Hand-over after the visit to the hire firm

The customer rents out mobile filling and dosing machines to paint and solvent plants. He needs an explosion-proof servo motor: flameproof to IEC 60079-1, group IIB, T4, for gas zone 1 and dust zone 21. He wants 800 a year.

His machines are trucked about, hosed down and run by strangers. Fitters change motors on site, and they must not have to remake cable ends or glands to do it.

What it must do:
- 0.9 Nm at standstill, 4 Nm peak, 9,000 rpm, in air up to 40 °C.
- Smooth turning at creep speed, because dosing shows every pulse.
- Hold 0.9 Nm with the power off, and still know its position over many turns afterwards.
- Take 150 N across the middle of the shaft end, and run 15,000 hours on its bearings.
- Stand a 10 bar internal pressure test. IP65.

What it must fit:
- A 60 mm square pad with a 40 H7 register 3 mm deep and four M4 threads on a 70 mm circle. The screws go in from the motor side.
- A clamp coupling for a 9 k6 shaft, 20 mm long from the pad.
- Two cables in M20 x 1.5 flameproof glands, up to 30 mm across flats, leaving to the rear.
- His drive: DC bus up to 750 V, 3.3 A continuous and 15 A peak, a 24 V brake output, a thermistor input, and an encoder port of 7 to 12 V.
- Room behind the pad, glands and cables apart: 315 mm long, 90 mm wide, 140 mm high overall. Mass up to 3 kg, as one man fits it overhead.

We have the usual motor builder's shop: winding and impregnation, lathes, mills, grinding, sheet metal and welding. Our suppliers cover forgings, mouldings, pressings, rubber, extrusions, sintered parts, circuit boards and castings of every sort.

## Design

**Keeping a flame inside a 60 mm square**

The pad sets the front of the motor and the explosion rules set nearly everything else. For the fixed joints I work to at least 12.5 mm of metal path and at most 0.15 mm of play. The other hard case is the 10 bar test.

Flat joints would be simplest to machine. The front joint has a 44 mm bore, and the housing is 57 mm square, with grooves in its corners for the M4 heads. That leaves (57 − 44)/2 = 6.5 mm of flat face, half of what I need. So every joint between the housing's parts is a turned spigot, 17 mm long with 0.05 mm of play. The path runs along the shaft, where there is room: 13 mm of metal, then an O-ring that keeps water out and doesn't count as path.

There are five such joints: flange, both sides of the end shield, rear cover and box cover. The shaft needs a path too. Its 15 mm journal runs in a 15.2 mm bore for 13.7 mm, behind the front bearing. That bearing therefore sits outside the flame path, and its wear eats into a radial gap of only 0.1 mm.

The stator housing could be a casting. After boring, its wall is 3 mm over the stack and 2.5 mm at the rear joint, so a core shift of 1 mm would take a third of it. I choose a 6063 extrusion, 157 mm long, about 126 m a year. The section brings the four corner grooves, which clear the mounting screws' heads by 0.5 mm, and the voids for six M3 tie studs. The studs lock into blind threads in the flange, and sleeve nuts sunk in the end shield pull the housing together. No screw hole leads from outside into the enclosure. At 0.8 Nm each nut gives about 0.8/(0.2 × 0.003) = 1.3 kN, 8 kN in all. Ten bar on the 52 mm joint pushes with 2.1 kN. One dowel at each end lets flange and shield close only one way round.

The terminal box could sit over the stator, but its joint is 70 mm across and the tube 57 mm. It would also break into the wall that grips the stack. I put it over the encoder. Its base and the encoder housing are one casting, which saves a further flame joint. A separate terminal chamber would need a sealed bushing for each of some fifteen conductors, so motor and box share one volume. The price is that an explosion can run from one end to the other, and only a test shows the pressure that builds up.

End shield, rear housing, rear cover and box cover are sand-cast A356 with 1° of draft, machined at joints and seats. Flange and seal carrier are turned from 6061.

**Torque from a 63 mm stack**

I take six poles and nine slots with one coil on each tooth, because coils that don't overlap have short heads. The stack is 180 sheets of 0.35 mm M270-35A, 51 mm outside and 29 mm in the bore. The rotor is 28 mm, so the air gap is 0.5 mm. Each coil has 35 turns of 0.50 mm wire, and three in series make a phase.

With N42UH magnets the gap field is about 0.92 T, and the flux linkage is 0.96 × 0.866 × 105 × 0.0285 × 0.063 × 0.92 / 3 = 0.0481 Wb. Torque at 3.3 A is 1.5 × 3 × 0.0481 × 3.3 × √2 = 1.01 Nm. At 15 A the same sum gives 4.6 Nm before saturation. N38UH magnets, about 5% weaker, with 32 turns of 0.55 mm wire would give only 0.88 Nm, and about 4.0 Nm at the peak. At 9,000 rpm the voltage between lines peaks at √3 × 2,827 × 0.0481 = 236 V, far below the bus.

For 0.9 Nm the motor takes 3.3 × 0.9/1.01 = 2.94 A. The copper loss is then 3 × 2.94² × 1.53 = 40 W cold, at 15 A/mm². That is a lot for this size, so the stack must lose its heat to the housing. It is shrunk in by 0.09 mm, of which 0.09 − 51 × 11×10⁻⁶ × 80 = 0.045 mm is left when everything is 80 K warmer. One thermistor sits on a coil of each phase and trips at 130 °C.

Nine slots and six poles give 18 detents a turn, 20° apart. I split the rotor into three packs, each turned a third of that, 6.67°, and crown the magnets. Electrically the turn is 20°, which leaves (1 + 2 cos 20°)/3 = 0.96 of the flux linkage, as counted above.

Laminations are stamped and end insulators moulded in PPS-GF40. Liners and wedges are folded PET film.

**One chain of steel for the brake gap**

The shaft is 42CrMo4, hardened under the seal and ground. Side load bends it most at the end of the 10 mm seal track: 150 N × 15.5 mm over 98 mm³ is 24 MPa. Peak torque gives 28 MPa in the 9 mm end.

The bearings are 153.8 mm apart and the load hangs 24.5 mm in front, so the front one carries 150 × 178.3/153.8 = 174 N. With the wave spring's 60 N along the shaft that counts as 0.56 × 174 + 2 × 60 = 217 N. A 6001 rated near 5 kN then lasts (5,000/217)³ million turns, about 22,000 hours at full speed. The rear one carries only 24 N across. The rear bearing, a 6000, locates the shaft beside brake and encoder. The front one floats, because the aluminium outgrows the shaft by 153.8 × 11×10⁻⁶ × 80 = 0.14 mm, and it has 0.5 mm of room.

The brake is a bought permanent-magnet type of 1 Nm. Its gap is only 0.2 mm, so I stand its body on the rear bearing's outer ring, with a steel shim between. Only steel spans the gap and heat hardly moves it. The shim is slotted and goes in sideways after the bearing is pressed on. The encoder is an absolute multi-turn unit on the shaft's rear end, held by a flexible coupling.

**Cables that leave with the lid**

The fitter should unplug, not rewire. The drive's cables are clamped in the box cover, and their sixteen cores end in three latching terminals that plug into the top of a board. Cover, glands and cables come off as one. The motor's own leads plug in underneath. A moulded guard keeps loose cores out of the flame joint as the cover goes down.

Many power connectors of 7.62 mm pitch are rated for 630 V, too little for a bus of up to 750 V. Terminal, header, socket and plug are therefore of the 1,000 V kind, in plastic of CTI 600. There 1,000 V need 5 mm of surface between poles. The pins leave 7.62 − 1.2 = 6.4 mm, and the board's pads, kept to 2.5 mm, leave 5.1 mm.

Inside, the stator's flying leads pass the brake's spinning armature in PEEK tubes set in the end shield. A shorter tube takes the brake's own leads, which start behind the armature.

**Building and opening it**

Rotor, brake, rear bearing and end shield are built as one unit and stood on the shaft's rear end. The housing, with stator and flange, is lowered over them while the leads are drawn through their tubes, then the nuts are tightened. The front bearing is pressed on with the shaft still on its anvil, as I expect some 2 kN, enough to dent the rear bearing if it crossed its balls. Then come seal carrier, encoder, rear housing, terminal board and covers.

On site the box, the rear cover and the encoder can be reached. Parting end shield and stator means cutting the plugs off the leads, so the rear bearing is a workshop job.

**Against the customer's list**

- 0.9 Nm at standstill: 3.3 A gives 1.01 Nm cold, but only 1.01 × (1 − 0.0012 × 80) = 0.91 Nm with the magnets 80 K warmer. The copper then loses about 64 W; that the motor sheds this in 40 °C air isn't shown, and must be worked out, then tested on a flange plate. Iron loss lowers what can be held for long near 9,000 rpm.
- 4 Nm peak: 4.6 Nm cold and 4.15 Nm with hot magnets, of which saturation may take only 4%; not shown. The field at 15 A must be worked out, and a shortfall needs a longer stack.
- 9,000 rpm: the voltage allows it; heat at seal and bearings to be tested.
- Smooth at creep speed: the stronger magnets deepen the detents by about 1.05² − 1 = 10%; to be tested.
- Holding with power off: the brake is rated 1 Nm against 0.9 Nm, but its maker must still state the torque when hot. The brake is for a stopped shaft, not for braking.
- Position kept: met, as the encoder is absolute over many turns.
- 150 N on the shaft: 24 MPa, or 72 MPa with a notch factor of 3, against at least 300 MPa of fatigue strength; met.
- 15,000 hours: met on fatigue, 22,000; grease and seal life to be tested.
- 10 bar: the box roof sees about 0.75 × 35²/4.9² = 38 MPa against some 80 MPa at yield, and each box screw 960 N against 5 kN; met. The tube sees 26/2.5 = 10 MPa, but the shrunk stack adds about 69,000 × 0.09/51 = 122 MPa. As 6063-T6 yields near 170 MPa, the tube's thin flats must be worked out before release. The rear housing's shape is too irregular for such a sum; to be tested.
- Flame paths: 13 mm at the spigots and 13.7 mm at the shaft against 12.5 mm, met; certification to be tested.
- T4 and IP65: to be tested. Dust zone 21 also needs certification to IEC 60079-31, which is open.
- Trucking: not shown; what shaking the encoder, leads and solder joints stand must be worked out.
- Pad and coupling: 40 j6 pilot 2.5 mm high, 4.5 mm holes on 70 mm, 9 k6 end 20 mm long; met. The end shield's collar stands in line behind the mounting screws, so they take an angled or ball-ended key.
- Glands: the entries have at least 8.3 mm of thread, where 8 mm are needed, and stand 35 mm apart; met. A gland of 30 mm across flats measures 34.6 mm over its corners, so at 34 mm the first would have to stop with no corner toward the second. The wall beside each entry is 2.9 mm at its thinnest, which 10 bar load with 10/2.9 = 3.4 MPa.
- His drive: brake, thermistors and encoder suit its outputs, and the power connectors are rated for 20 A against 15 A and for 1,000 V against 750 V; met. The insulation is to be tested.
- Size: 283 of 315 mm behind the pad, 80 of 90 mm wide, 123 of 140 mm high; met.
- Mass: about 2.9 kg from the parts' volumes, close to the limit; to be tested.
- Motor change without remaking cables: met, but the box cover must rise 40 mm to clear the terminals and the room leaves 17 mm, so the motor comes off its pad first, with the cables still on. Overhead, the fitter then holds 2.9 kg while opening the box, so a lower lug screw also holds an eye for a safety line, which he hooks on before he loosens the motor. The eye is a bent strip of 1.5 mm stainless steel with a 5 mm hole. The motor's 28 N bend it with 28 × 11/3.2 = 96 MPa; a jerk may bend it straight, but tearing it takes about 4.65 × 500 = 2.3 kN; how far the motor may drop on the line is still to be worked out. The covers have no jacking threads, so greased joints must come off by hand; I estimate up to 65 N.

**What the test bench must settle**

Peak torque has only 4% in hand for saturation once the magnets are hot, and a loaded motor must confirm the sum. Heat, creep speed, pressure, sealing and certification are to be tested too before the motor is released.

design.py (build123d, millimetres) builds the pieces and their assembly, and ends with product, the parts list, where each made piece names the folder of its shop programs. Its other words: bodies: what moves as one, the first standing still; joins: how the copies of a body hold; joints: a tree, each at 0 in the pose drawn; cables: drawn only; order: each copy with the way it comes from, and how far; show: about six seconds of the product at work; stands: false if it is held, hung or bolted down; mounted: what a wall, door or bench holds; in_place: wound, tied or threaded where it sits; carries: the load of its use; yearly: how many are made in a year; spec: the ratings, loads, sizes and flows of such a product; drives: what moves each axis. Part 1 of 3:

FILE: design.py
"""Flameproof permanent-magnet servo motor, size 037: 0.9 Nm, 9,000 rpm, with holding brake and multi-turn encoder.

Pieces on the motor's axis have their own Z along the shaft toward the drive end, X across and Y up.
"""
import math

from build123d import *


# ---------------------------------------------------------------- general
AXIS_HEIGHT = 32
LEAD = 0.5  # lead-in chamfer of bores, spigots and journals
EDGE = 0.3  # chamfer of small pieces
DRAFT = 1  # degrees, on castings
SLOPE = math.tan(math.radians(DRAFT))
CLEAR = {3: 3.4, 4: 4.5, 5: 5.5}  # clearance holes
PITCH = {3: 0.5, 4: 0.7, 5: 0.8, 20: 1.5, 32: 1}

# Flameproof spigot joint to IEC 60079-1, group IIB: 13 of metal path, then the O-ring.
# Path and ring go in with non-setting silicone grease, so that 65 N of a hand draw a cover off
SPIGOT, FLAME_PLAY = 17, 0.05
GROOVE_AT, GROOVE_W, GROOVE_DEPTH, CORD = 13.5, 2, 1.2, 1.5
FRONT_JOINT_D, JOINT_D, BOX_JOINT_D = 44, 52, 70

# ---------------------------------------------------------------- front flange: 60 square, pilot 40 j6, holes on PCD 70
FLANGE, FLANGE_T, FLANGE_CORNER_D = 60, 7, 80
PILOT_D, PILOT_H = 40, 2.5
MOUNT_PCD, MOUNT_HOLE = 70, 4.5
# Six M3 tie studs are locked in the flange at a set depth, and sleeve nuts in the end shield take up what their length strays
# The nuts get 0.8 Nm: 1.2 to 2 kN a stud, 2.9 with the housing 80 K warmer; the flange's thread bears 5.
TIE_GRID, TIE_L, TIE_SET, TIE_SHANK, TIE_THREADS = (50.6, 35.2), 168, 4.5, 2.65, (6, 6.5)  # rolled threads at the front and at the rear
TIE_HOLE = (5.4, 6.2)  # blind M3 thread and drill depth, outside the enclosure
NUT_HEAD, NUT_SHANK, NUT_SOCKET = (7.5, 3.5), (5, 5.5), (3, 2)  # across and long; the stud enters 5 of the nut's 7 of thread
# One dowel at each end of the housing, in the same corner, so that flange and end shield close one way round only
DOWEL_D, DOWEL_L, DOWEL_HOLE, DOWEL_SEAT = 3, 10, (2.8, 5.5), (3.2, 6)  # the drilled hole under the reamed one; the housing's seat
SEAL_D, SEAL_W, SEAL_OVERSIZE = 18, 4, 0.2  # lip seal 10 x 18 x 4
CARRIER_D, CARRIER_THREAD, THREAD_RELIEF = 32, 6, (32.4, 2)  # M32 x 1; the carrier stops on the step behind the relief
CARRIER_L, CARRIER_BORE, CARRIER_RECESS, NOSE_PLAY = 11, 14, (22, 3), 0.05
SPANNER_SPAN, SPANNER_HOLE = 23.5, (2.5, 3)  # for a pin spanner
FRONT_BEARING, REAR_BEARING, BEARING_W = (12, 28), (10, 26), 8  # 6001 and 6000
SPRING_ROOM, BEARING_FLOAT = 2, 0.5  # before and behind the front bearing, which floats by 0.15 as the housing warms
GLAND_D, GLAND_END, GLAND_PLAY = 22, -33, 0.2  # hub round the shaft's flame path

# ---------------------------------------------------------------- stator housing
BODY, BODY_L, BODY_FLAT = 57, 157, 41.5  # the grooves clear the heads of the M4 mounting screws by 0.5
BODY_EDGE_R, BODY_GROOVE_R = 2.5, 4
WINDING_BORE = 50
VOID_D, VOID_MOUTH = 3.6, (4, 6)  # extruded, with 3 of wall to the bore; milled true to the bore where the studs are rigid
SHOULDER_RELIEF = (0.2, 1.5)  # depth and width, behind the stator's shoulder
EARTH_AT, EARTH_BOSS, EARTH_BOSS_H = -13, 12, 6
EARTH_HOLE = (7.3, 8.4)  # M4 thread and drill depth under the clamp; 3 of wall stay under it
CLAMP_T, CLAMP_L, CLAMP_W, CLAMP_H = 1, 9, 12, 3.5
CHANNEL_W, CHANNEL_R = CLAMP_L + 0.2, 1.5  # each clamp is sunk by its thickness in a channel that keeps it from turning
LOCK_WASHER = (4.1, 7.6, 0.8)  # DIN 128 A4
PLATE_L, PLATE_W, PLATE_T, PLATE_R = 50, 18, 0.5, 2  # rating and warning plates on the far side

# ---------------------------------------------------------------- end shield
COLLAR, COLLAR_T, COLLAR_R = 64, 11, 7
LUG_GRID, LUG_D, LUG_L, EAR_R = (70, 34), 10, 11, 1.5
LUG_HOLE = (11.5, 14)  # M5 thread and drill depth
NUT_HOLE, NUT_SEAT = 5.3, (8, 4)  # for the sleeve nuts' shanks and heads
POCKET_D, POCKET_DEPTH = 46, 14.5  # in both spigots
BRAKE_RECESS, SHIELD_BORE, BEARING_PROUD = 3, 23, 0.2  # the rear bearing stands proud of its seat, so that the brake's screws clamp it
LEAD_HOLE_D, LEAD_HOLE_R, BRAKE_LEAD_ANGLE = 3.3, 21.2, 25
GUIDE_D, GUIDE_BORE, GUIDE_L, BRAKE_GUIDE_L, GUIDE_PROUD = 3.2, 2.1, 42, 20, 2  # tubes that line those holes and pass the armature
ARM_SPAN, ARM_HOLE = 40, (6.3, 7.2)  # M3 thread and drill depth for the feet of the encoder's coupling

# ---------------------------------------------------------------- rear housing and rear cover
REAR_L, REAR_W, PANEL_H, PANEL_R = 99, 62, 26, 8
RIB_W, RIB_H, RIB_R, NOTCH_R = 54, 8.5, 4, 2.5
NOTCH = (22.5, 21)  # root of the groove between side panel and corner rib
EAR_T, EAR_STOCK = 6, 0.5
SEAT_W, SEAT_L, SEAT_FLOOR = 6, 15, 30.5  # milled seats of the lug screws
EYE_W, EYE_T, EYE_DROP, EYE_L, EYE_HOLE = 8.6, 1.5, 7, 16, 5  # safety eye: a strip under a lug screw's head; from the screw down to its leg, and the leg's length
BASE_W, BASE_L, BASE_TOP, BASE_T, BASE_R = 80, 94, 34, 7, 4
STEP_W, STEP_T = 77, 4.5
CHAMBER_D, WELL_D, WELL_FLOOR, WINDOW_W = 55, 62, 25.5, 30  # cored
BOX_AT, BOX_GRID = -224, (66, 70)
COVER_GRID, COVER_HOLE = (45, 54), (8.2, 10)  # M4 thread and drill depth
REAR_COVER_T, CROWN_D, CROWN_H, REAR_COVER_WALL = 5, 60, 2, 4
BOARD_SCREWS, BOARD_HOLE = [(18, 21.5), (-18, -21.5)], (7.3, 9)  # from the box's centre, forward and across
INNER_EARTH, INNER_EARTH_D, WELL_BOSS_D, INNER_EARTH_HOLE = (-25, 5), 14, 10, (9, 11)  # M4 thread and drill depth
EARTH_LUG_D, EARTH_LUG_T, EARTH_LUG_REACH, EARTH_BARREL = 8, 0.8, 11, (3.2, 5)  # ring lug of the earth lead

# ---------------------------------------------------------------- box cover
BOX_D, BOX_H, BOX_BACK, BOX_TOP_R = 79, 57, 45, 2
NECK_W, WING_W, WING_T = 62, 77, 6.5
WING_R, FLUTE_R, NECK_R, FOOT_R = 3, 4, 12, 1.5
FOOT_T, FOOT_BEVEL, SPOT_D, SPOT_DEPTH = 6, 1.5, 8, 0.5
LEDGE_W, LEDGE_H = 67, 25  # the lower part of each flute is filled, and scalloped round its screw
BOX_RIB_D, BOX_RIB_AT = 4.8, (-28.5, 30.3)  # up each flute; 4.5 forward, so that the screw's seat can be faced
BOX_ROOF, ROOF_DISH = 4.5, (62, 0.4)  # the cast middle of the roof lies clear of the boring tool
# Two M20 x 1.5 entries with 8.3 of thread at least, in one milled seat that takes Ex d glands up to 30 across flats, 34.6 over corners
ENTRY_D, ENTRY_SPAN, ENTRY_H, ENTRY_SEAT_D, ENTRY_SEAT = 20, 35, 36, 36, 42.5
PLUG_HEAD, PLUG_THREAD_L, PLUG_GROOVE = (25, 3), 12, (23.8, 1.15)

# ---------------------------------------------------------------- stator: nine slots, tooth coils
# Low-loss sheet and 1.7 T in the teeth keep the iron loss near 22 W at 450 Hz.
SLOTS, STACK_L, STACK_AT, SHEET = 9, 63, -46, 0.35
STATOR_D, STATOR_BORE, SHRINK = 51, 29, 0.09  # 0.04 of it is left with the housing at 100 C
TOOTH_W, SLOT_TOP, SLOT_BOTTOM, SLOT_MOUTH, PUNCH_R = 5.5, 15.2, 21.6, 2.4, 0.3
LINER_T, LINER_OVER, LINER_CUFF = 0.25, 3, 1  # 3 out of the stack at each end, and 1 down into the slot's mouth
LANE, WEDGE_TOP = 1.8, 22.3  # the lane between two coils passes a winding needle of 1.4; afterwards the wedge fills it
INSULATOR_D, INSULATOR_H, NOTCH_W, NOTCH_H, FENCE_T, FENCE_W, FENCE_H = 48.6, 15, 5, 2.5, 1.1, 5, 9
CAP_CORE, PEG_D, PEG_H, PEG_PCD, MOULD_DRAFT = (2.8, 4.4, 4), 1.5, 2.5, 46, 0.6
# 3 x 35 turns a phase and 0.51 ohms a coil: 1.01 Nm at 3.3 A, and 4.6 Nm at 15 A before saturation
WIRE, LAY, CROSSOVER, COIL_TAIL = 0.5, 0.56, 0.7, 17.5  # bare and enamelled; the layers' step and the ends' length at the rear
COIL_ROWS = [range(9, -1, -1), range(9), range(8, -1, -1), range(3, 9), range(8, 9)]  # of each layer, as wound; row 0 is next to the bore
PCB_T, RING_D, RING_BORE, COIL_DRILL, LEAD_DRILL = 1.6, 50, 30, 0.8, 1.4  # the rotor passes through the board
PHASE_TEETH = {"U": 1, "V": 0, "W": 8}  # the tooth on which each phase begins, and over which its lead is soldered in
SENSOR_TEETH, SENSOR_LEAD_TEETH, PEG_TEETH = (4, 3, 2), (5, 6), (2, 7)  # one thermistor on a coil of each phase
SENSOR_D, SENSOR_L, SENSOR_R = 2.2, 4, 18.3  # on the last layer but one, beside the last
SLEEVE_W, SLEEVE_T, SLEEVE_L = 4.4, 0.5, 9  # sleeving of bore 3, pressed oval on the coil's head
POWER_LEAD, SMALL_LEAD, ENCODER_LEAD = 1.8, 0.9, 3  # over the insulation; the power leads have 1 mm2

# ---------------------------------------------------------------- rotor: six poles
# Three packs, each turned by a third of the 20 degrees between detents, and crowned magnets: cogging under 2.3% of the rated torque.
POLES, SEGMENTS, ROTOR_SHEET = 6, 3, 0.5
SKEW = 360 / math.lcm(SLOTS, POLES) / SEGMENTS
CORE_AF, CORE_R, CORE_BORE, CORE_GRIP = 21, 0.5, 13, 0.03
MAGNET_W, MAGNET_CROWN_R, ROTOR_D, BANDAGE_T = 11.4, 11, 28, 0.2
BALANCE_D, BALANCE_T, BALANCE_GRIP = 27, 2.5, 0.05

# ---------------------------------------------------------------- shaft: end 9 k6 x 20, centre hole DIN 332 DR M3
END_D, END_L = 9, 20
CENTRE_HOLE, CENTRE_SINK = (9, 12), 4.2  # thread and drill depth; mouth
SEAL_TRACK_D, SEAL_TRACK_L, JOURNAL_D, WAIST_D = 10, 5.5, 15, 12.8
HUB_SEAT_D, ENCODER_SEAT_D, SLIP, HUB_GRIP, BEARING_GRIP = 12, 8, 0.02, 0.02, 0.01
FRONT_CLIP_D, REAR_CLIP_D, CLIP_GROOVE_W, CLIP_T, CLIP_LAND = 11.5, 9.6, 1.1, 1, 1.5  # grooves to DIN 471, 12 and 10
HUB_PILOT_D, HUB_CONE = 11.9, 1  # the brake hub slides and turns freely until it is on the key; only then a cone leads it onto its seat
KEY_W, KEY_L, KEY_DEPTH, KEY_LAND = 4, 14, 2.5, 1  # DIN 6885 A 4 x 4 x 14

# ---------------------------------------------------------------- brake and encoder
# The rear bearing locates the shaft and the brake body stands on its outer ring: only steel spans the gap, so heat doesn't change it.
BRAKE_D, BRAKE_L, BRAKE_BORE, BRAKE_PCD, BRAKE_GAP, BRAKE_THREAD = 38, 18, 20, 32, 0.2, 7.5
ARMATURE_D, ARMATURE_T, HUB_D, HUB_L = 36, 3, 20, 10
SHIM_D, SHIM_BORE, SHIM_T, SHIM_SLOT = 37.6, 23, 0.5, 13
ENCODER_D, ENCODER_L, ENCODER_FLATS, ENCODER_GAP, ARM_T = 36, 35, 34, 10, 0.5
# The encoder's stator coupling of spring strip: one pair of leaves gives across, the other up and down, and the ring between them along the shaft.
# 0.05 off centre loads the encoder's bearings with 1 N and the strip with 45 MPa, 0.3 along the shaft with 1 N; in twist it has 270 Nm a radian.
LEAF_T, LEAF_W, LEAF_L, LEAF_SPANS, LEAF_PAD = 0.2, 8, 10, (33, 37), 3  # between the leaves to the feet, and between those to the body
GIMBAL_D, GIMBAL_BORE, GIMBAL_AT, ARM_FOOT = 34.4, 22, 1, (2.6, 6)  # the ring; each foot's reach beyond its screw, and its width
ENCODER_HUB_D, ENCODER_HUB_L, ENCODER_SEAT_L, ENCODER_SOCKET_AT = 12, 29, 10, 11

# ---------------------------------------------------------------- terminal board
# The drive's cables are clamped in the cover's glands and end in three pluggable terminals, so that cover and cables come off as one.
# Their headers stand on the board; the motor's own leads plug in under it.
BOARD_D, BOARD_NOTCH, BOARD_NOTCH_R, BOARD_SCREW_HOLE = 66, (-18, 25), 2, 3.2  # the earth clamp's notch: front edge and width
#            poles, pitch, pin, drill, socket depth and height
POWER = dict(poles=3, pitch=7.62, pin=1.2, drill=1.5, socket=(9, 10))
FEEDBACK = dict(poles=8, pitch=2.54, pin=0.7, drill=1.0, socket=(5.8, 7))
AUXILIARY = dict(FEEDBACK, poles=4)
SENSOR_PORT = dict(poles=8, pitch=1.25, socket=(4.4, 5))
FIELD_POWER = dict(POWER, poles=4, terminal=(12, 11))  # three phases and earth; depth and height of the terminal's head
FIELD_FEEDBACK = dict(FEEDBACK, socket=(5.8, 8), terminal=(8, 8.5))
FIELD_AUXILIARY = dict(FIELD_FEEDBACK, poles=4, pitch=3.5)
SHROUD, SHROUD_FLOOR, PIN_TIP, PLUG_PLAY, PLUG_PROUD, BARB = 0.8, 1, 4.5, 0.05, 5, 0.4
#           x, y, turn; every terminal opens toward the free middle of the box, in front of the entries
HEADERS = {"Power header": (FIELD_POWER, 13, -5, -90), "Feedback header": (FIELD_FEEDBACK, -1, 21, 0), "Auxiliary header": (FIELD_AUXILIARY, -5, -24, 180)}
SOCKETS = {"Power socket": (POWER, 21, HEADERS["Power header"][2] + POWER["pitch"] / 2, -90), "Feedback socket": (FEEDBACK, -1, 14, 0),
           "Auxiliary socket": (AUXILIARY, -5, -16, 180)}
CONNECTORS, EARTH_PAD = HEADERS | SOCKETS, (5, -14)
GUARD_D, GUARD_WALL, GUARD_LIFT, GUARD_RIM = 68.5, 1.5, 3, (6, 14)  # heights over the board: of its floor; of its rim under the entries and in front
GUARD_POST_D, GUARD_FOOT_D, GUARD_FEET, GUARD_PLAY, GUARD_R = 7, 3, [(24, -17), (-20, 21)], 0.4, 0.5

# ---------------------------------------------------------------- stations along the shaft, from the flange face
HOUSING_AT = -FLANGE_T
SHIELD_AT = HOUSING_AT - BODY_L
REAR_AT = SHIELD_AT - COLLAR_T
REAR_COVER_AT = REAR_AT - REAR_L
STACK_END = STACK_AT - STACK_L
RING_AT = STACK_END - INSULATOR_H - PCB_T
FRONT_BEARING_AT = PILOT_H - CARRIER_L - SPRING_ROOM
RECESS_AT = SHIELD_AT + SPIGOT - POCKET_DEPTH - BRAKE_RECESS
REAR_BEARING_AT = RECESS_AT + BEARING_PROUD
REAR_BEARING_END = REAR_BEARING_AT - BEARING_W
BRAKE_AT = REAR_BEARING_AT + SHIM_T
ARMATURE_AT = BRAKE_AT + BRAKE_L + BRAKE_GAP
ARM_AT = REAR_AT - SPIGOT + POCKET_DEPTH
ENCODER_AT = ARM_AT - ENCODER_GAP
SHAFT_END = ENCODER_AT - ENCODER_SEAT_L
KEY_AT = ARMATURE_AT + HUB_L - KEY_LAND - KEY_L / 2
GUIDE_AT = ARM_AT - GUIDE_PROUD
CLIP_GROOVES = ((FRONT_CLIP_D, FRONT_BEARING_AT + CLIP_T - CLIP_GROOVE_W), (REAR_CLIP_D, REAR_BEARING_END - CLIP_T))  # diameter and rear flank
WELL_AT = BOX_AT - REAR_AT
WELL_TOP = BASE_TOP + SPIGOT
EARTH_SEAT = BODY / 2 + EARTH_BOSS_H - CLAMP_T


# ================================================================ sketches and tools
def polar(radius, angle):
    return radius * math.cos(math.radians(angle)), radius * math.sin(math.radians(angle))


def turn(x, y, angle):
    c, s = polar(1, angle)
    return x * c - y * s, x * s + y * c


def grid(x_span, y_span):
    return [(sx * x_span / 2, sy * y_span / 2) for sx, sy in ((1, 1), (-1, 1), (-1, -1), (1, -1))]


def over_tooth(radius, tooth):
    return polar(radius, 90 + tooth * 360 / SLOTS)


def both_sides(half):
    """A closed list of corners (x, y, radius) from the half of it that lies at x >= 0."""
    return [*half, *((-x, *rest) for x, *rest in reversed(half) if x)]


def outline(corners, plane=Plane.XY):
    """A sketch through corners (x, y) or (x, y, radius), counter-clockwise."""
    with BuildSketch(plane) as sketch:
        with BuildLine():
            Polyline(*(c[:2] for c in corners), close=True)
        make_face()
        for x, y, radius in (c for c in corners if len(c) > 2 and c[2]):
            fillet(sketch.vertices().sort_by_distance((x, y, 0))[0], radius)
    return sketch.sketch


def half_section(points):
    """Points (diameter, z) as a sketch to revolve about Z."""
    return outline([(d / 2, z) for d, z in points], Plane.XZ)


def stepped(steps, start, lead=LEAD):
    """Points (diameter, z) of steps (diameter, far end), each with a lead-in where it begins; the steps grow or shrink all the way."""
    points, grows = [], 1 if len(steps) < 2 or steps[1][0] > steps[0][0] else -1
    for k, (d, end) in enumerate(steps):
        size = lead if k == 0 else min(lead, abs(d - steps[k - 1][0]) / 4)
        points += [(d - 2 * size * grows, start), (d, start + math.copysign(size, end - start)), (d, end)]
        start = end
    return points


def spigot_line(bore, shoulder, way):
    """A flameproof spigot for that bore, from its free end to its shoulder."""
    return stepped([(bore - FLAME_PLAY, shoulder)], shoulder + way * SPIGOT)


def mouth(bore, face, way, depth):
    """A bore that runs depth from a face, with its lead-in."""
    return [(bore + 2 * LEAD, face), (bore, face + way * LEAD), (bore, face + way * depth)]


def solid_of(points):
    """The section between a line of points (diameter, z) and the axis."""
    return half_section([(0, points[0][1]), *points, (0, points[-1][1])])


def band(inner, outer, z0, z1):
    return half_section([(inner, z0), (outer, z0), (outer, z1), (inner, z1)])


def oring_groove(bore, shoulder, way):
    return band(bore - 2 * GROOVE_DEPTH, bore + 1, shoulder + way * GROOVE_AT, shoulder + way * (GROOVE_AT + GROOVE_W))


def blind_tap(size, thread, drilled, point=118):
    """A tapped blind hole from z = 0 downward: thread at the major diameter, then the tap drill and its point."""
    core = size - PITCH[size]
    tip = [(0, -drilled - core / 2 / math.tan(math.radians(point / 2)))] if point < 180 else [(0, -drilled)]
    with BuildPart() as hole:
        revolve(half_section([(0, 0), (size, 0), (size, -thread), (core, -thread), (core, -drilled), *tip]), Axis.Z)
    return hole.part


def dowel_hole():
    """From z = 0 downward: a lead-in, the reamed half of the dowel's length, and the flat end of the drilled hole."""
    drill, depth = DOWEL_HOLE
    with BuildPart() as hole:
        revolve(solid_of([(DOWEL_D + EDGE, 0), (DOWEL_D, -EDGE / 2), (DOWEL_D, -DOWEL_L / 2), (drill, -DOWEL_L / 2), (drill, -depth)]), Axis.Z)
    return hole.part


def drafted(sketch, height, angle=DRAFT):
    """A sketch that lies square to Z, raised by height with its sides leaning in."""
    base = Plane(origin=(0, 0, sketch.bounding_box().min.Z), z_dir=(0, 0, math.copysign(1, height)))
    with BuildPart() as part:
        extrude(sketch, abs(height), dir=base.z_dir)
        draft([face for face in part.faces() if abs(face.normal_at().Z) < 0.5], base, angle)
    return part.part


def facing(origin, normal):
    return Plane(origin=origin, z_dir=normal)


# ================================================================ enclosure
FLANGE_BACK = [*stepped([(GLAND_D, HOUSING_AT - SPIGOT)], GLAND_END), *spigot_line(FRONT_JOINT_D, HOUSING_AT, -1),
               *stepped([(FLANGE_CORNER_D, 0)], HOUSING_AT, EDGE)]
FLANGE_FRONT = stepped([(PILOT_D, 0)], PILOT_H)
SEAT_MOUTH = PILOT_H - CARRIER_THREAD - THREAD_RELIEF[1]
SEAT_END = FRONT_BEARING_AT - BEARING_W - BEARING_FLOAT
FLANGE_BORE = [*mouth(CARRIER_D, PILOT_H, -1, PILOT_H - SEAT_MOUTH),
               *stepped([(FRONT_BEARING[1], SEAT_END), (JOURNAL_D + GLAND_PLAY, GLAND_END)], SEAT_MOUTH, EDGE)]
MOUNT_HOLES = [polar(MOUNT_PCD / 2, 45 + 90 * k) for k in range(4)]
TIES, DOWEL = [*grid(*TIE_GRID), *grid(*reversed(TIE_GRID))[::2]], grid(*reversed(TIE_GRID))[1]


def make_front_flange():
    with BuildPart() as part:
        revolve(solid_of([*FLANGE_BACK, *reversed(FLANGE_FRONT)]), Axis.Z)
        Box(FLANGE, FLANGE, 100, mode=Mode.INTERSECT)
        revolve(oring_groove(FRONT_JOINT_D, HOUSING_AT, -1), Axis.Z, mode=Mode.SUBTRACT)
        revolve(solid_of(FLANGE_BORE), Axis.Z, mode=Mode.SUBTRACT)
        revolve(band(0, THREAD_RELIEF[0], SEAT_MOUTH, SEAT_MOUTH + THREAD_RELIEF[1]), Axis.Z, mode=Mode.SUBTRACT)
        with Locations(*MOUNT_HOLES):
            Hole(MOUNT_HOLE / 2)
        with Locations(*(facing((x, y, HOUSING_AT), (0, 0, -1)) for x, y in TIES)):
            add(blind_tap(3, *TIE_HOLE, point=180), mode=Mode.SUBTRACT)
        with Locations(facing((*DOWEL, HOUSING_AT), (0, 0, -1))):
            add(dowel_hole(), mode=Mode.SUBTRACT)
    return part.part


CARRIER_STOP = SEAT_MOUTH - PILOT_H
CARRIER_OUT = [*stepped([(FRONT_BEARING[1] - NOSE_PLAY, CARRIER_STOP)], -CARRIER_L, EDGE),
               *stepped([(CARRIER_D, -LEAD)], CARRIER_STOP), (CARRIER_D - 2 * LEAD, 0)]
CARRIER_FRONT_IN = [*mouth(SEAL_D, 0, -1, PILOT_H + SEAL_W), (CARRIER_BORE, -PILOT_H - SEAL_W)]
CARRIER_BACK_IN = [*mouth(CARRIER_RECESS[0], -CARRIER_L, 1, CARRIER_RECESS[1]), (CARRIER_BORE, CARRIER_RECESS[1] - CARRIER_L)]
SPANNER_HOLES = [(0, SPANNER_SPAN / 2), (0, -SPANNER_SPAN / 2)]


def make_seal_carrier():
    """A threaded ring. Its nose is piloted in the bearing seat and backs the wave spring."""
    with BuildPart() as part:
        revolve(half_section([*CARRIER_OUT, *CARRIER_FRONT_IN, *reversed(CARRIER_BACK_IN)]), Axis.Z)
        with Locations(*SPANNER_HOLES):
            Hole(SPANNER_HOLE[0] / 2, SPANNER_HOLE[1])
    return part.part


BODY_CORNERS = [(*turn(x, y, 90 * k), r) for k in range(4) for x, y, r in
                ((BODY / 2, BODY_FLAT / 2, BODY_EDGE_R), (BODY_FLAT / 2, BODY_FLAT / 2, BODY_GROOVE_R), (BODY_FLAT / 2, BODY / 2, BODY_EDGE_R))]
HOUSING_BORE = [*mouth(JOINT_D, -BODY_L, 1, STACK_END - SHIELD_AT - 2), (STATOR_D, STACK_END - HOUSING_AT), (STATOR_D, STACK_AT - HOUSING_AT),
                (WINDING_BORE, STACK_AT - HOUSING_AT), (WINDING_BORE, -SPIGOT - 2), (FRONT_JOINT_D, -SPIGOT - 1), (FRONT_JOINT_D, -LEAD)]


def make_stator_housing():
    """An extruded tube. The earth boss is what is left of a rib along its top. The dowels' seats are drilled into the solid, true to the bore."""
    shoulder = STACK_AT - HOUSING_AT
    with BuildPart() as part:
        extrude(outline(BODY_CORNERS), -BODY_L)
        with Locations(*TIES):
            CounterBoreHole(VOID_D / 2, VOID_MOUTH[0] / 2, VOID_MOUTH[1])
        with Locations(facing((*DOWEL, 0), (0, 0, 1)), facing((*DOWEL, -BODY_L), (0, 0, -1))):
            CounterSinkHole(DOWEL_SEAT[0] / 2, DOWEL_SEAT[0] / 2 + EDGE, DOWEL_SEAT[1], 90)
        with Locations((0, BODY / 2, EARTH_AT - HOUSING_AT)):
            Box(EARTH_BOSS, EARTH_BOSS_H, EARTH_BOSS, align=(Align.CENTER, Align.MIN, Align.CENTER))
        with Locations((0, EARTH_SEAT, EARTH_AT - HOUSING_AT)):
            Box(EARTH_BOSS, CLAMP_T, CHANNEL_W, align=(Align.CENTER, Align.MIN, Align.CENTER), mode=Mode.SUBTRACT)
        revolve(solid_of([*HOUSING_BORE, (FRONT_JOINT_D + 2 * LEAD, 0)]), Axis.Z, mode=Mode.SUBTRACT)
        revolve(band(0, STATOR_D + 2 * SHOULDER_RELIEF[0], shoulder - SHOULDER_RELIEF[1], shoulder), Axis.Z, mode=Mode.SUBTRACT)
        with Locations(facing((0, EARTH_SEAT, EARTH_AT - HOUSING_AT), (0, 1, 0))):
            add(blind_tap(4, *EARTH_HOLE, point=180), mode=Mode.SUBTRACT)
    return part.part


def collar_outline(plane=Plane.XY):
    """The square collar with its four ears, on the end shield and on the rear housing."""
    half = COLLAR / 2
    square = outline(both_sides([(0, -half), (half, -half + half * SLOPE, COLLAR_R), (half, half - half * SLOPE, COLLAR_R), (0, half)]))
    with BuildSketch(plane) as sketch:
        add(square)
        with GridLocations(0, LUG_GRID[1], 1, 2):
            SlotOverall(LUG_GRID[0] + LUG_D, LUG_D)
        fillet([v for v in sketch.vertices() if abs(abs(v.X) - half) < 0.01 and abs(v.Y) < (LUG_GRID[1] + LUG_D) / 2 + 0.01], EAR_R)
    return sketch.sketch


def lug(root, tip=LUG_L):
    """A lug that goes on from the collar's ear with the same draft, from z = root."""
    with BuildPart() as part:
        with BuildSketch(Plane.XY.offset(root)):
            Circle(LUG_D / 2 - (COLLAR_T + root) * SLOPE - 0.05)
        extrude(amount=tip - root, taper=DRAFT)
        fillet(part.edges().sort_by(Axis.Z)[-1], 1)
    return part.part


SHIELD_FRONT_BORE = [*mouth(POCKET_D, SPIGOT, -1, POCKET_DEPTH), *mouth(BRAKE_D, SPIGOT - POCKET_DEPTH, -1, BRAKE_RECESS),
                     *mouth(REAR_BEARING[1], RECESS_AT - SHIELD_AT, -1, RECESS_AT - REAR_BEARING_END),
                     (SHIELD_BORE, REAR_BEARING_END - SHIELD_AT), (SHIELD_BORE, ARM_AT - SHIELD_AT)]
SHIELD_REAR_BORE = mouth(POCKET_D, -COLLAR_T - SPIGOT, 1, POCKET_DEPTH)
BRAKE_SCREWS = [polar(BRAKE_PCD / 2, 30 + 120 * k) for k in range(3)]
ARM_SCREWS = [(ARM_SPAN / 2, 0), (-ARM_SPAN / 2, 0)]
PHASE_HOLES, SENSOR_HOLES = ([over_tooth(LEAD_HOLE_R, tooth) for tooth in teeth] for teeth in (PHASE_TEETH.values(), SENSOR_LEAD_TEETH))
STATOR_LEAD_HOLES, BRAKE_LEAD_HOLE = [*PHASE_HOLES, *SENSOR_HOLES], polar(LEAD_HOLE_R, BRAKE_LEAD_ANGLE)
LEAD_HOLES = [*STATOR_LEAD_HOLES, BRAKE_LEAD_HOLE]


def make_end_shield():
    """Carries the locating bearing, the brake in front of it, the encoder behind it, and the guides of the stator's flying leads."""
    with BuildPart() as part:
        add(drafted(collar_outline(Plane.XY.offset(-COLLAR_T)), COLLAR_T))
        with Locations(*grid(*LUG_GRID)):
            add(lug(0))
        for shoulder, way in ((0, 1), (-COLLAR_T, -1)):
            revolve(solid_of(spigot_line(JOINT_D, shoulder, way)), Axis.Z)
            revolve(oring_groove(JOINT_D, shoulder, way), Axis.Z, mode=Mode.SUBTRACT)
        revolve(solid_of(SHIELD_FRONT_BORE), Axis.Z, mode=Mode.SUBTRACT)
        revolve(solid_of(SHIELD_REAR_BORE), Axis.Z, mode=Mode.SUBTRACT)
        with Locations(*LEAD_HOLES):
            Hole(LEAD_HOLE_D / 2)
        with Locations(*BRAKE_SCREWS):
            Hole(CLEAR[3] / 2)
        with Locations(*(facing((x, y, -COLLAR_T), (0, 0, -1)) for x, y in TIES)):
            CounterBoreHole(NUT_HOLE / 2, NUT_SEAT[0] / 2, NUT_SEAT[1], COLLAR_T)
        with Locations(DOWEL):
            add(dowel_hole(), mode=Mode.SUBTRACT)
        with Locations(*(facing((x, y, -COLLAR_T), (0, 0, -1)) for x, y in grid(*LUG_GRID))):
            add(blind_tap(5, *LUG_HOLE), mode=Mode.SUBTRACT)
        with Locations(*(facing((x, y, ARM_AT - SHIELD_AT), (0, 0, -1)) for x, y in ARM_SCREWS)):
            add(blind_tap(3, *ARM_HOLE), mode=Mode.SUBTRACT)
    return part.part


def make_brake_shim():
    """Lies between the bearing's outer ring and the brake body, and sets the gap. Its slot passes the shaft, so it goes in and out past the pressed bearing."""
    with BuildPart() as part:
        with BuildSketch():
            Circle(SHIM_D / 2)
            Circle(SHIM_BORE / 2, mode=Mode.SUBTRACT)
            Rectangle(SHIM_SLOT, SHIM_D, align=(Align.CENTER, Align.MIN), mode=Mode.SUBTRACT)
        extrude(amount=SHIM_T)
        with Locations(*BRAKE_SCREWS):
            Hole(CLEAR[3] / 2)
    return part.part


def make_lead_guide(length):
    """Keeps a lead off the edges of its hole and off the spinning armature. The lead is threaded in by its funnel."""
    with BuildPart() as part:
        revolve(half_section([(GUIDE_BORE, 0), (GUIDE_D, 0), (GUIDE_D, length), (GUIDE_BORE + 2 * EDGE, length), (GUIDE_BORE, length - LEAD)]), Axis.Z)
    return part.part


def make_tie_stud():
    """From its front end at z = 0. The threads are rolled."""
    (front, rear), tip = TIE_THREADS, 3 - 2 * EDGE
    with BuildPart() as part:
        revolve(solid_of([(tip, 0), (3, -EDGE), (3, -front), (TIE_SHANK, -front - EDGE),
                          (TIE_SHANK, rear + EDGE - TIE_L), (3, rear - TIE_L), (3, EDGE - TIE_L), (tip, -TIE_L)]), Axis.Z)
    return part.part


def make_tie_nut():
    """A sleeve nut with a hexagon socket. Its head bears at z = 0."""
    (head, height), (shank, length), (key, depth) = NUT_HEAD, NUT_SHANK, NUT_SOCKET
    with BuildPart() as part:
        revolve(half_section([*stepped([(shank, 0)], -length, EDGE), (head, 0), (head, height - EDGE), (head - 2 * EDGE, height), (3, height),
                              (3, EDGE - length), (3 + 2 * EDGE, -length)]), Axis.Z)
        with BuildSketch(Plane.XY.offset(height)):
            RegularPolygon(key / 2 + SLIP, 6, major_radius=False)
        extrude(amount=-depth, mode=Mode.SUBTRACT)
    return part.part


def make_dowel():
    with BuildPart() as part:
        revolve(band(0, DOWEL_D, 0, DOWEL_L), Axis.Z)
        chamfer(part.edges().filter_by(GeomType.CIRCLE), EDGE)
    return part.part


LOWER_HALF = [(0, -AXIS_HEIGHT), (RIB_W / 2, -AXIS_HEIGHT + RIB_W / 2 * SLOPE, RIB_R), (RIB_W / 2, RIB_H - AXIS_HEIGHT, NOTCH_R),
              (NOTCH[0], -NOTCH[1], NOTCH_R), (REAR_W / 2, -PANEL_H / 2, PANEL_R)]
TAIL_CORNERS = both_sides([*LOWER_HALF, *((x, -y, *r) for x, y, *r in reversed(LOWER_HALF))])
BASE_CORNERS = both_sides([*LOWER_HALF, (REAR_W / 2, PANEL_H / 2, PANEL_R), (*NOTCH, NOTCH_R), (STEP_W / 2, BASE_TOP - BASE_T - STEP_T, 1),
                           (STEP_W / 2, BASE_TOP - BASE_T - 0.1, 0.6), (BASE_W / 2, BASE_TOP - BASE_T, 0.8), (BASE_W / 2, BASE_TOP)])
BOX_SCREWS = grid(*BOX_GRID)
WELL_BOSSES = [*((at, WELL_BOSS_D) for at in BOARD_SCREWS), (INNER_EARTH, INNER_EARTH_D)]
CHANNEL_L = CLAMP_W + 1
WELL = Plane(origin=(0, 0, WELL_AT), x_dir=(0, 0, 1), z_dir=(0, 1, 0))  # the box's axes in the rear housing: forward, across, up


def plan_limit(length, radius):
    """All that lies less than length behind the rear housing's face, with draft from the parting in the middle."""
    half = BASE_W / 2 + 0.01
    return outline([(-half, 0, radius), (-half, -length, radius), (0, -length - half * SLOPE), (half, -length, radius), (half, 0, radius)], Plane.XZ)


def rear_housing_body():
    """The outside of the rear housing, without the spigot for the box cover."""
    with BuildPart() as flange:
        extrude(collar_outline(), -2 * EAR_T)
        extrude(plan_limit(EAR_T + EAR_STOCK, 0), BASE_W, both=True, mode=Mode.INTERSECT)
    with BuildPart() as part:
        extrude(outline(BASE_CORNERS), -REAR_L)
        extrude(plan_limit(BASE_L, BASE_R), BASE_W, both=True, mode=Mode.INTERSECT)
        extrude(outline(TAIL_CORNERS), -REAR_L)
        add(flange.part)
    return part.part


def well_outline(height):
    """The room under the terminal board, round the bosses of its screws and of the inner earth screw."""
    with BuildSketch(WELL.offset(height)) as sketch:
        Circle(WELL_D / 2)
        for at, d in WELL_BOSSES:
            with Locations(at):
                Circle(d / 2, mode=Mode.SUBTRACT)
        fillet([v for v in sketch.vertices() if min(math.dist((v.X, v.Y), at) - d / 2 for at, d in WELL_BOSSES) < 0.01
                and math.hypot(v.X, v.Y) > WELL_D / 2 - 0.01], 3)
    return sketch.sketch


def rear_housing_room(top):
    """The cored room: the encoder's chamber, the window for the leads and the well above it."""
    with BuildPart() as window:
        extrude(well_outline(0), WELL_FLOOR + 3)
        Box(WINDOW_W, 2 * BASE_W, 4 * REAR_L, mode=Mode.INTERSECT)
    with BuildPart() as well:
        extrude(well_outline(WELL_FLOOR), top - WELL_FLOOR)
        fillet(well.faces().sort_by(Axis.Y)[0].edges(), 2)
        add(window.part)
    with BuildPart() as part:
        revolve(band(0, CHAMBER_D, SPIGOT + LEAD - REAR_L, -SPIGOT - LEAD), Axis.Z)
        chamfer(part.edges().filter_by(GeomType.CIRCLE), 3)
        add(well.part)
    return part.part


def make_rear_housing():
    """Encoder housing and terminal box base in one casting."""
    with BuildPart() as ring:
        revolve(solid_of(spigot_line(BOX_JOINT_D, BASE_TOP, 1)), Axis.Z)
        revolve(oring_groove(BOX_JOINT_D, BASE_TOP, 1), Axis.Z, mode=Mode.SUBTRACT)
    with BuildPart() as part:
        add(rear_housing_body())
        with Locations(WELL):
            add(ring.part)
        add(rear_housing_room(WELL_TOP), mode=Mode.SUBTRACT)
        revolve(solid_of([*mouth(JOINT_D, 0, -1, LEAD)[:2], *reversed(mouth(JOINT_D, -REAR_L, 1, LEAD)[:2])]), Axis.Z, mode=Mode.SUBTRACT)
        for side in (1, -1):
            with BuildSketch(Plane(origin=(side * SEAT_FLOOR, 0, -EAR_T - SEAT_W / 2), x_dir=(0, 1, 0), z_dir=(side, 0, 0))):
                with GridLocations(LUG_GRID[1], 0, 2, 1):
                    SlotOverall(SEAT_L, SEAT_W)
            extrude(amount=LUG_D + 1, mode=Mode.SUBTRACT)
        with Locations(*grid(*LUG_GRID)):
            Hole(CLEAR[5] / 2, EAR_T + 1)
        with Locations(*(facing((x, y, -REAR_L), (0, 0, -1)) for x, y in grid(*COVER_GRID))):
            add(blind_tap(4, *COVER_HOLE), mode=Mode.SUBTRACT)
        with Locations(WELL.offset(BASE_TOP)), Locations(*BOX_SCREWS):
            Hole(2, BASE_T + STEP_T + 2)  # M4, through, outside the enclosure
        with Locations(WELL.offset(WELL_TOP)), Locations(*BOARD_SCREWS):
            add(blind_tap(3, *BOARD_HOLE), mode=Mode.SUBTRACT)
        with BuildSketch(WELL.offset(WELL_TOP)), Locations((INNER_EARTH[0] + CHANNEL_R, INNER_EARTH[1])):
            RectangleRounded(CHANNEL_L + 2 * CHANNEL_R, CHANNEL_W, CHANNEL_R)  # open toward the middle of the well
        extrude(amount=-CLAMP_T, mode=Mode.SUBTRACT)
        with Locations(WELL.offset(WELL_TOP - CLAMP_T)), Locations(INNER_EARTH):
            add(blind_tap(4, *INNER_EARTH_HOLE), mode=Mode.SUBTRACT)
    return part.part


REAR_COVER_CROWN = stepped([(CROWN_D, -REAR_COVER_T)], -REAR_COVER_T - CROWN_H, 1)
REAR_COVER_BORE = mouth(POCKET_D, SPIGOT, -1, SPIGOT + REAR_COVER_T + CROWN_H - REAR_COVER_WALL)


def make_rear_cover():
    with BuildPart() as part:
        add(drafted(outline(TAIL_CORNERS), -REAR_COVER_T))
        revolve(solid_of(REAR_COVER_CROWN), Axis.Z)
        revolve(solid_of(spigot_line(JOINT_D, 0, 1)), Axis.Z)
        revolve(oring_groove(JOINT_D, 0, 1), Axis.Z, mode=Mode.SUBTRACT)
        revolve(solid_of(REAR_COVER_BORE), Axis.Z, mode=Mode.SUBTRACT)
        with Locations(*grid(*COVER_GRID)):
            Hole(CLEAR[4] / 2)
    return part.part


def box_outline(height):
    """Round toward the shaft; toward the rear a neck, two flutes for the screws and a flat back."""
    back, front = -BOX_BACK, WING_T - BOX_BACK
    side = [(back, -WING_W / 2, WING_R), (front, -WING_W / 2, WING_R), (front, -NECK_W / 2, FLUTE_R), (0, -NECK_W / 2, 0)]
    tail = outline([*side, *((x, -y, r) for x, y, r in reversed(side))])
    with BuildSketch(Plane.XY.offset(height)) as sketch:
        Circle(BOX_D / 2)
        add(tail)
        fillet([v for v in sketch.vertices() if abs(math.hypot(v.X, v.Y) - BOX_D / 2) < 0.01 and v.X < 0], NECK_R)
    return sketch.sketch


def box_foot(height):
    reach = BASE_W / 2
    return outline([(-BOX_BACK - 0.5, -reach, BASE_R), (reach, -reach, BASE_R), (reach, reach, BASE_R), (-BOX_BACK - 0.5, reach, BASE_R)], Plane.XY.offset(height))


def flute_ledges():
    """What fills the lower part of both flutes, clear of the rear screws' seats."""
    with BuildSketch(Plane.XY.offset(FOOT_T - 1)) as sketch:
        with Locations((WING_T / 2 - BOX_BACK, 0)):
            Rectangle(BOX_BACK - WING_T, LEDGE_W, align=(Align.MIN, Align.CENTER))
        with Locations(*BOX_SCREWS):
            Circle(SPOT_D / 2 + 0.2, mode=Mode.SUBTRACT)
    return drafted(sketch.sketch, LEDGE_H - FOOT_T + 1)


def box_cover_body():
    root = FOOT_T + FOOT_R + 0.5
    with BuildPart() as limit:
        add(drafted(box_foot(0), root))
        chamfer(limit.faces().sort_by(Axis.Z)[-1].edges(), root - FOOT_T + FOOT_BEVEL)
    with BuildPart() as rib:
        with BuildSketch(Plane.XY.offset(FOOT_T - 1)):
            Circle(BOX_RIB_D / 2)
        extrude(amount=BOX_H - FOOT_T + 1 - EDGE, taper=DRAFT)
        fillet(rib.edges().sort_by(Axis.Z)[-1], 1)
    with BuildPart() as barrel:
        add(drafted(box_outline(FOOT_T - FOOT_BEVEL - 0.5), BOX_H - FOOT_T + FOOT_BEVEL + 0.5))
        fillet(barrel.faces().sort_by(Axis.Z)[-1].edges(), BOX_TOP_R)
    with BuildPart() as part:
        Box(2 * BASE_W, 2 * BASE_W, FOOT_T, align=(Align.CENTER, Align.CENTER, Align.MIN))
        add(barrel.part)
        foot = part.faces().filter_by(Plane.XY).sort_by(Axis.Z)[1]
        fillet(foot.inner_wires()[0].edges(), FOOT_R)
        add(limit.part, mode=Mode.INTERSECT)
        add(barrel.part)
        add(flute_ledges())
        with Locations(BOX_RIB_AT, (BOX_RIB_AT[0], -BOX_RIB_AT[1])):
            add(rib.part)
    return part.part


BOX_BORE = mouth(BOX_JOINT_D, 0, 1, BOX_H - BOX_ROOF - ROOF_DISH[1])
ENTRIES = [(-ENTRY_SEAT, y, ENTRY_H) for y in (ENTRY_SPAN / 2, -ENTRY_SPAN / 2)]


def make_box_cover():
    with BuildPart() as part:
        add(box_cover_body())
        revolve(solid_of([*BOX_BORE, (ROOF_DISH[0], BOX_BORE[-1][1]), (ROOF_DISH[0] - 2, BOX_H - BOX_ROOF)]), Axis.Z, mode=Mode.SUBTRACT)
        with Locations(*((x, y, FOOT_T - SPOT_DEPTH) for x, y in BOX_SCREWS)):
            Hole(CLEAR[4] / 2, FOOT_T)
            Cylinder(SPOT_D / 2, FOOT_T, align=(Align.CENTER, Align.CENTER, Align.MIN), mode=Mode.SUBTRACT)
        with Locations(*(facing(at, (-1, 0, 0)) for at in ENTRIES)):
            Hole(ENTRY_D / 2, ENTRY_D + 1)  # M20 x 1.5
        with BuildSketch(Plane.YZ.offset(-ENTRY_SEAT)), Locations((0, ENTRY_H)):
            SlotCenterToCenter(ENTRY_SPAN, ENTRY_SEAT_D)
        extrude(amount=-FOOT_T, mode=Mode.SUBTRACT)
    return part.part


def make_earth_clamp():
    """A saddle whose cheeks keep the earth wire's ring lug from turning under the screw's head."""
    outer, inner = CLAMP_W / 2, CLAMP_W / 2 - CLAMP_T
    with BuildPart() as part:
        extrude(outline(both_sides([(outer, 0, 2 * CLAMP_T), (outer, CLAMP_H), (inner, CLAMP_H), (inner, CLAMP_T, CLAMP_T)]), Plane.YZ), CLAMP_L / 2, both=True)
        Hole(CLEAR[4] / 2)
    return part.part


def make_earth_lug():
    """A crimped ring lug; its barrel points along -X."""
    barrel, length = EARTH_BARREL
    with BuildPart() as part:
        with BuildSketch():
            Circle(EARTH_LUG_D / 2)
            Rectangle(EARTH_LUG_REACH - length + 1, barrel - 0.2, align=(Align.MAX, Align.CENTER))
            Circle(CLEAR[4] / 2 - 0.1, mode=Mode.SUBTRACT)
        extrude(amount=EARTH_LUG_T)
        with BuildSketch(Plane.YZ.offset(-EARTH_LUG_REACH)), Locations((0, barrel / 2 + 0.1)):
            Circle(barrel / 2)
            Circle(POWER_LEAD / 2, mode=Mode.SUBTRACT)
        extrude(amount=length)
    return part.part


def make_safety_eye():
    """A bent strip whose foot lies under a lug screw's head; the hole in its leg takes the hook of a safety line."""
    leg = EYE_T - EYE_DROP
    with BuildPart() as part:
        extrude(outline([(EYE_W / 2, 0), (-EYE_DROP, 0, EYE_T + 1), (-EYE_DROP, -EYE_L), (leg, -EYE_L), (leg, -EYE_T, 1), (EYE_W / 2, -EYE_T)], Plane.YZ),
                EYE_W / 2, both=True)
        fillet(part.edges().filter_by(Axis.Y).group_by(Axis.Z)[0], EYE_W / 2 - EDGE)
        fillet(part.edges().filter_by(Axis.Z).group_by(Axis.Y)[-1], 1)
        Hole(CLEAR[5] / 2)
        with Locations(facing((0, 0, EYE_W / 2 - EYE_L), (0, 1, 0))):
            Hole(EYE_HOLE / 2)
    return part.part


def make_lock_washer():
    """Drawn as pressed flat."""
    with BuildPart() as part:
        revolve(band(*LOCK_WASHER[:2], 0, LOCK_WASHER[2]), Axis.Z)
        Box(LOCK_WASHER[1], 0.4, 2, align=(Align.MIN, Align.CENTER, Align.CENTER), mode=Mode.SUBTRACT)
    return part.part


def make_rating_plate():
    with BuildPart() as part:
        with BuildSketch():
            RectangleRounded(PLATE_L, PLATE_W, PLATE_R)
        extrude(amount=PLATE_T)
    return part.part


# ================================================================ stator
SLOT_PITCH = 360 / SLOTS


def beside_tooth(across, along, *radius):
    """A point given from a tooth's centre line, seen from the next slot's centre line, on its +X side."""
    return (*turn(-across, along, -SLOT_PITCH / 2), *radius)


def slot_side(inset, radius):
    """Root, bottom corner and apex of one side of a slot, inset from the iron."""
    apex = (SLOT_BOTTOM - inset) / math.cos(math.radians(SLOT_PITCH / 2))
    return [beside_tooth(TOOTH_W / 2 + inset, SLOT_TOP + inset, radius), beside_tooth(TOOTH_W / 2 + inset, SLOT_BOTTOM - inset, radius), (0, apex, radius)]


def over_shoe(across, inset, *radius):
    """The point so far across from the slot's centre line, and inset above the tooth's shoe."""
    c, s = polar(1, SLOT_PITCH / 2)
    return (across, (SLOT_TOP + inset - across * s) / c, *radius)


def slot_corners():
    """One slot about +Y, with its mouth running into the bore."""
    return both_sides([(SLOT_MOUTH / 2, STATOR_BORE / 2 - 1, PUNCH_R), over_shoe(SLOT_MOUTH / 2, 0, PUNCH_R), *slot_side(0, PUNCH_R)])


def make_stator_lamination():
    slot = outline(slot_corners())
    with BuildPart() as part:
        with BuildSketch():
            Circle((STATOR_D + SHRINK) / 2)
            Circle(STATOR_BORE / 2, mode=Mode.SUBTRACT)
            with PolarLocations(0, SLOTS, SLOT_PITCH / 2):
                add(slot, mode=Mode.SUBTRACT)
        extrude(amount=-SHEET)
    return part.part


def liner_face(inset):
    """The corners of the liner's face that lies inset from the iron, from one cuff round to the other."""
    across, cuff = SLOT_MOUTH / 2 - inset, over_shoe(SLOT_MOUTH / 2, 0)[1] - LINER_CUFF
    return both_sides([(across, cuff), over_shoe(across, inset, PUNCH_R + inset), *slot_side(inset, 2 * LINER_T - inset)])


def make_slot_liner():
    """Covers all the iron that a wire can see: it runs over both shoes and turns down into the mouth."""
    with BuildPart() as part:
        extrude(outline([*liner_face(0), *reversed(liner_face(LINER_T))], Plane.XY.offset(LINER_OVER)), -STACK_L - 2 * LINER_OVER)
    return part.part

def wedge_face(inset):
    """The corners of the wedge's face that lies inset from its hollow side, from one foot over the ridge to the other."""
    across, toe = LANE / 2 - LINER_T + inset, beside_tooth(TOOTH_W / 2 + 2 * LINER_T, SLOT_TOP + LINER_T + inset)
    return both_sides([toe, over_shoe(across, LINER_T + inset, 2 * LINER_T - inset), (across, WEDGE_TOP - LINER_T + inset, LINER_T + inset)])


def make_slot_wedge():
    """Pushed in after winding. Its feet lie on the liner under both coils and shut the slot; its legs hold the coils and part the phases."""
    with BuildPart() as part:
        extrude(outline([*wedge_face(LINER_T), *reversed(wedge_face(0))], Plane.XY.offset(LINER_OVER)), -STACK_L - 2 * LINER_OVER)
    return part.part


PEGS = [over_tooth(PEG_PCD / 2, tooth) for tooth in PEG_TEETH]
CAP_H = LINER_OVER + LINER_T + TOOTH_W / 2


def tooth_cap():
    """What covers one tooth's end: a rounded saddle for the coil, and between the liners' lips a fence toward the rotor."""
    fence = SLOT_TOP + 2 * LINER_T - FENCE_T / 2
    lean = (CAP_H - TOOTH_W / 2) * math.tan(math.radians(MOULD_DRAFT))
    with BuildPart() as part:
        with BuildSketch(Plane.XZ.offset(-fence)):
            with BuildLine():
                Polyline((lean - TOOTH_W / 2, CAP_H - TOOTH_W / 2), (-TOOTH_W / 2, 0), (TOOTH_W / 2, 0), (TOOTH_W / 2 - lean, CAP_H - TOOTH_W / 2))
                ThreePointArc((TOOTH_W / 2 - lean, CAP_H - TOOTH_W / 2), (0, CAP_H - lean), (lean - TOOTH_W / 2, CAP_H - TOOTH_W / 2))
            make_face()
        extrude(amount=SLOT_BOTTOM + LEAD - fence, dir=(0, 1, 0))
        with BuildSketch(), Locations((0, fence)):
            Rectangle(FENCE_W, FENCE_T)
        extrude(amount=FENCE_H, taper=MOULD_DRAFT)
        with BuildSketch(), Locations((0, (SLOT_TOP + SLOT_BOTTOM) / 2)):
            RectangleRounded(*CAP_CORE[:2], 0.8)
        extrude(amount=CAP_CORE[2], taper=2, mode=Mode.SUBTRACT)
    return part.part


def make_end_insulator():
    """The liners' ends locate it on the stack; its pegs locate the connection board, and its notches clear the leads."""
    with BuildPart() as part:
        with BuildSketch():
            Circle(INSULATOR_D / 2)
        extrude(amount=INSULATOR_H, taper=MOULD_DRAFT)
        with BuildSketch():
            RegularPolygon(SLOT_BOTTOM, SLOTS, major_radius=False, rotation=90 + SLOT_PITCH / 2)
        extrude(amount=INSULATOR_H, taper=-MOULD_DRAFT, mode=Mode.SUBTRACT)
        with PolarLocations(0, SLOTS):
            add(tooth_cap())
        with Locations(*(Location((*over_tooth(PEG_PCD / 2, tooth), INSULATOR_H), tooth * SLOT_PITCH) for tooth in range(SLOTS) if tooth not in PEG_TEETH)):
            Box(NOTCH_W, NOTCH_W, 2 * NOTCH_H, mode=Mode.SUBTRACT)
        with BuildSketch(Plane.XY.offset(INSULATOR_H)), Locations(*PEGS):
            Circle(PEG_D / 2)
        extrude(amount=PEG_H, taper=MOULD_DRAFT)
    return part.part


def coil_runs():
    """The straight runs of one coil round the tooth on +Y, as pairs of points. Half circles join them.

    The first layer has one row more, so that the start passes the others; the last two stop short of the needle's lane. Layers change at the rear."""
    turns = [(layer, row) for layer, rows in enumerate(COIL_ROWS) for row in rows]
    rear = [-STACK_L - LINER_OVER - CROSSOVER * (b[0] if b[1] - a[1] > 1 else (a[0] + b[0]) / 2) for a, b in zip(turns, turns[1:])]
    rear = [-STACK_L - COIL_TAIL, *rear, -STACK_L - COIL_TAIL]
    runs = []
    for k, (layer, row) in enumerate(turns):
        x, y = TOOTH_W / 2 + LINER_T + (layer + 0.5) * LAY, SLOT_BOTTOM - LINER_T - (len(COIL_ROWS[0]) - row - 0.5) * LAY
        runs += [(Vector(-x, y, rear[k]), Vector(-x, y, LINER_OVER)), (Vector(x, y, LINER_OVER), Vector(x, y, rear[k + 1]))]
    return runs


def make_coil():
    runs = coil_runs()
    with BuildPart() as part:
        with BuildLine() as path:
            for (start, end), following in zip(runs, [*runs[1:], None]):
                Line(start, end)
                if following:
                    TangentArc(end, following[0], tangent=(end - start).normalized())
        with BuildSketch(Plane(origin=runs[0][0])):
            Circle(WIRE / 2)
        sweep(path=path.wire())
    return part.part


def coil_ends(tooth):
    """Where the start and the finish of that tooth's coil come through the connection board."""
    runs = coil_runs()
    return [turn(p.X, p.Y, tooth * SLOT_PITCH) for p in (runs[0][0], runs[-1][1])]


def make_connection_board():
    """Links three coils in series for each phase and closes the star. The phase leads are soldered into it, and the thermistors' leads pass through it."""
    with BuildPart() as part:
        with BuildSketch():
            Circle(RING_D / 2)
            Circle(RING_BORE / 2, mode=Mode.SUBTRACT)
        extrude(amount=PCB_T)
        with Locations(*(end for tooth in range(SLOTS) for end in coil_ends(tooth))):
            Hole(COIL_DRILL / 2)
        with Locations(*PHASE_HOLES):
            Hole(LEAD_DRILL / 2)
        with Locations(*PEGS):
            Hole(PEG_D / 2 + 0.1)
        with Locations(*SENSOR_HOLES):
            Hole(GUIDE_BORE / 2)
    return part.part


def make_thermistor():
    with BuildPart() as part:
        Cylinder(SENSOR_D / 2 - SLIP, SENSOR_L, rotation=(0, 90, 0))
        fillet(part.edges().filter_by(GeomType.CIRCLE), 0.5)
    return part.part


def make_thermistor_sleeve():
    """Reinforced insulation between the winding and the 2.5 V circuit."""
    with BuildPart() as part:
        with BuildSketch(Plane.YZ):
            SlotOverall(SLEEVE_W, SENSOR_D + 2 * SLEEVE_T)
            SlotOverall(SLEEVE_W - 2 * SLEEVE_T, SENSOR_D, mode=Mode.SUBTRACT)
        extrude(amount=SLEEVE_L / 2, both=True)
    return part.part


HEAD_CROWN = LINER_OVER + TOOTH_W / 2 + LINER_T + LAY / 2 + (len(COIL_ROWS) - 2) * (LAY + CROSSOVER)  # of the wire under the thermistors, behind the stack
SENSOR_AT = STACK_END - HEAD_CROWN - SLEEVE_T - (WIRE + SENSOR_D) / 2


# ================================================================ rotor
SHAFT_FRONT = stepped([(END_D, 0), (SEAL_TRACK_D, -SEAL_TRACK_L), (FRONT_BEARING[0] + BEARING_GRIP, FRONT_BEARING_AT - BEARING_W),
                       (JOURNAL_D, STACK_AT + BALANCE_T)], END_L)
SHAFT_REAR = [*stepped([(ENCODER_SEAT_D - SLIP, REAR_BEARING_END - CLIP_T - CLIP_LAND), (REAR_BEARING[0] + BEARING_GRIP, REAR_BEARING_AT),
                        (HUB_PILOT_D, ARMATURE_AT)], SHAFT_END, EDGE),
              (HUB_SEAT_D + HUB_GRIP, ARMATURE_AT + HUB_CONE), (HUB_SEAT_D + HUB_GRIP, ARMATURE_AT + HUB_L),
              (WAIST_D, ARMATURE_AT + HUB_L), (WAIST_D, STACK_END - BALANCE_T - 2),
              (CORE_BORE + CORE_GRIP, STACK_END - BALANCE_T - 0.5), (CORE_BORE + CORE_GRIP, STACK_AT + BALANCE_T)]
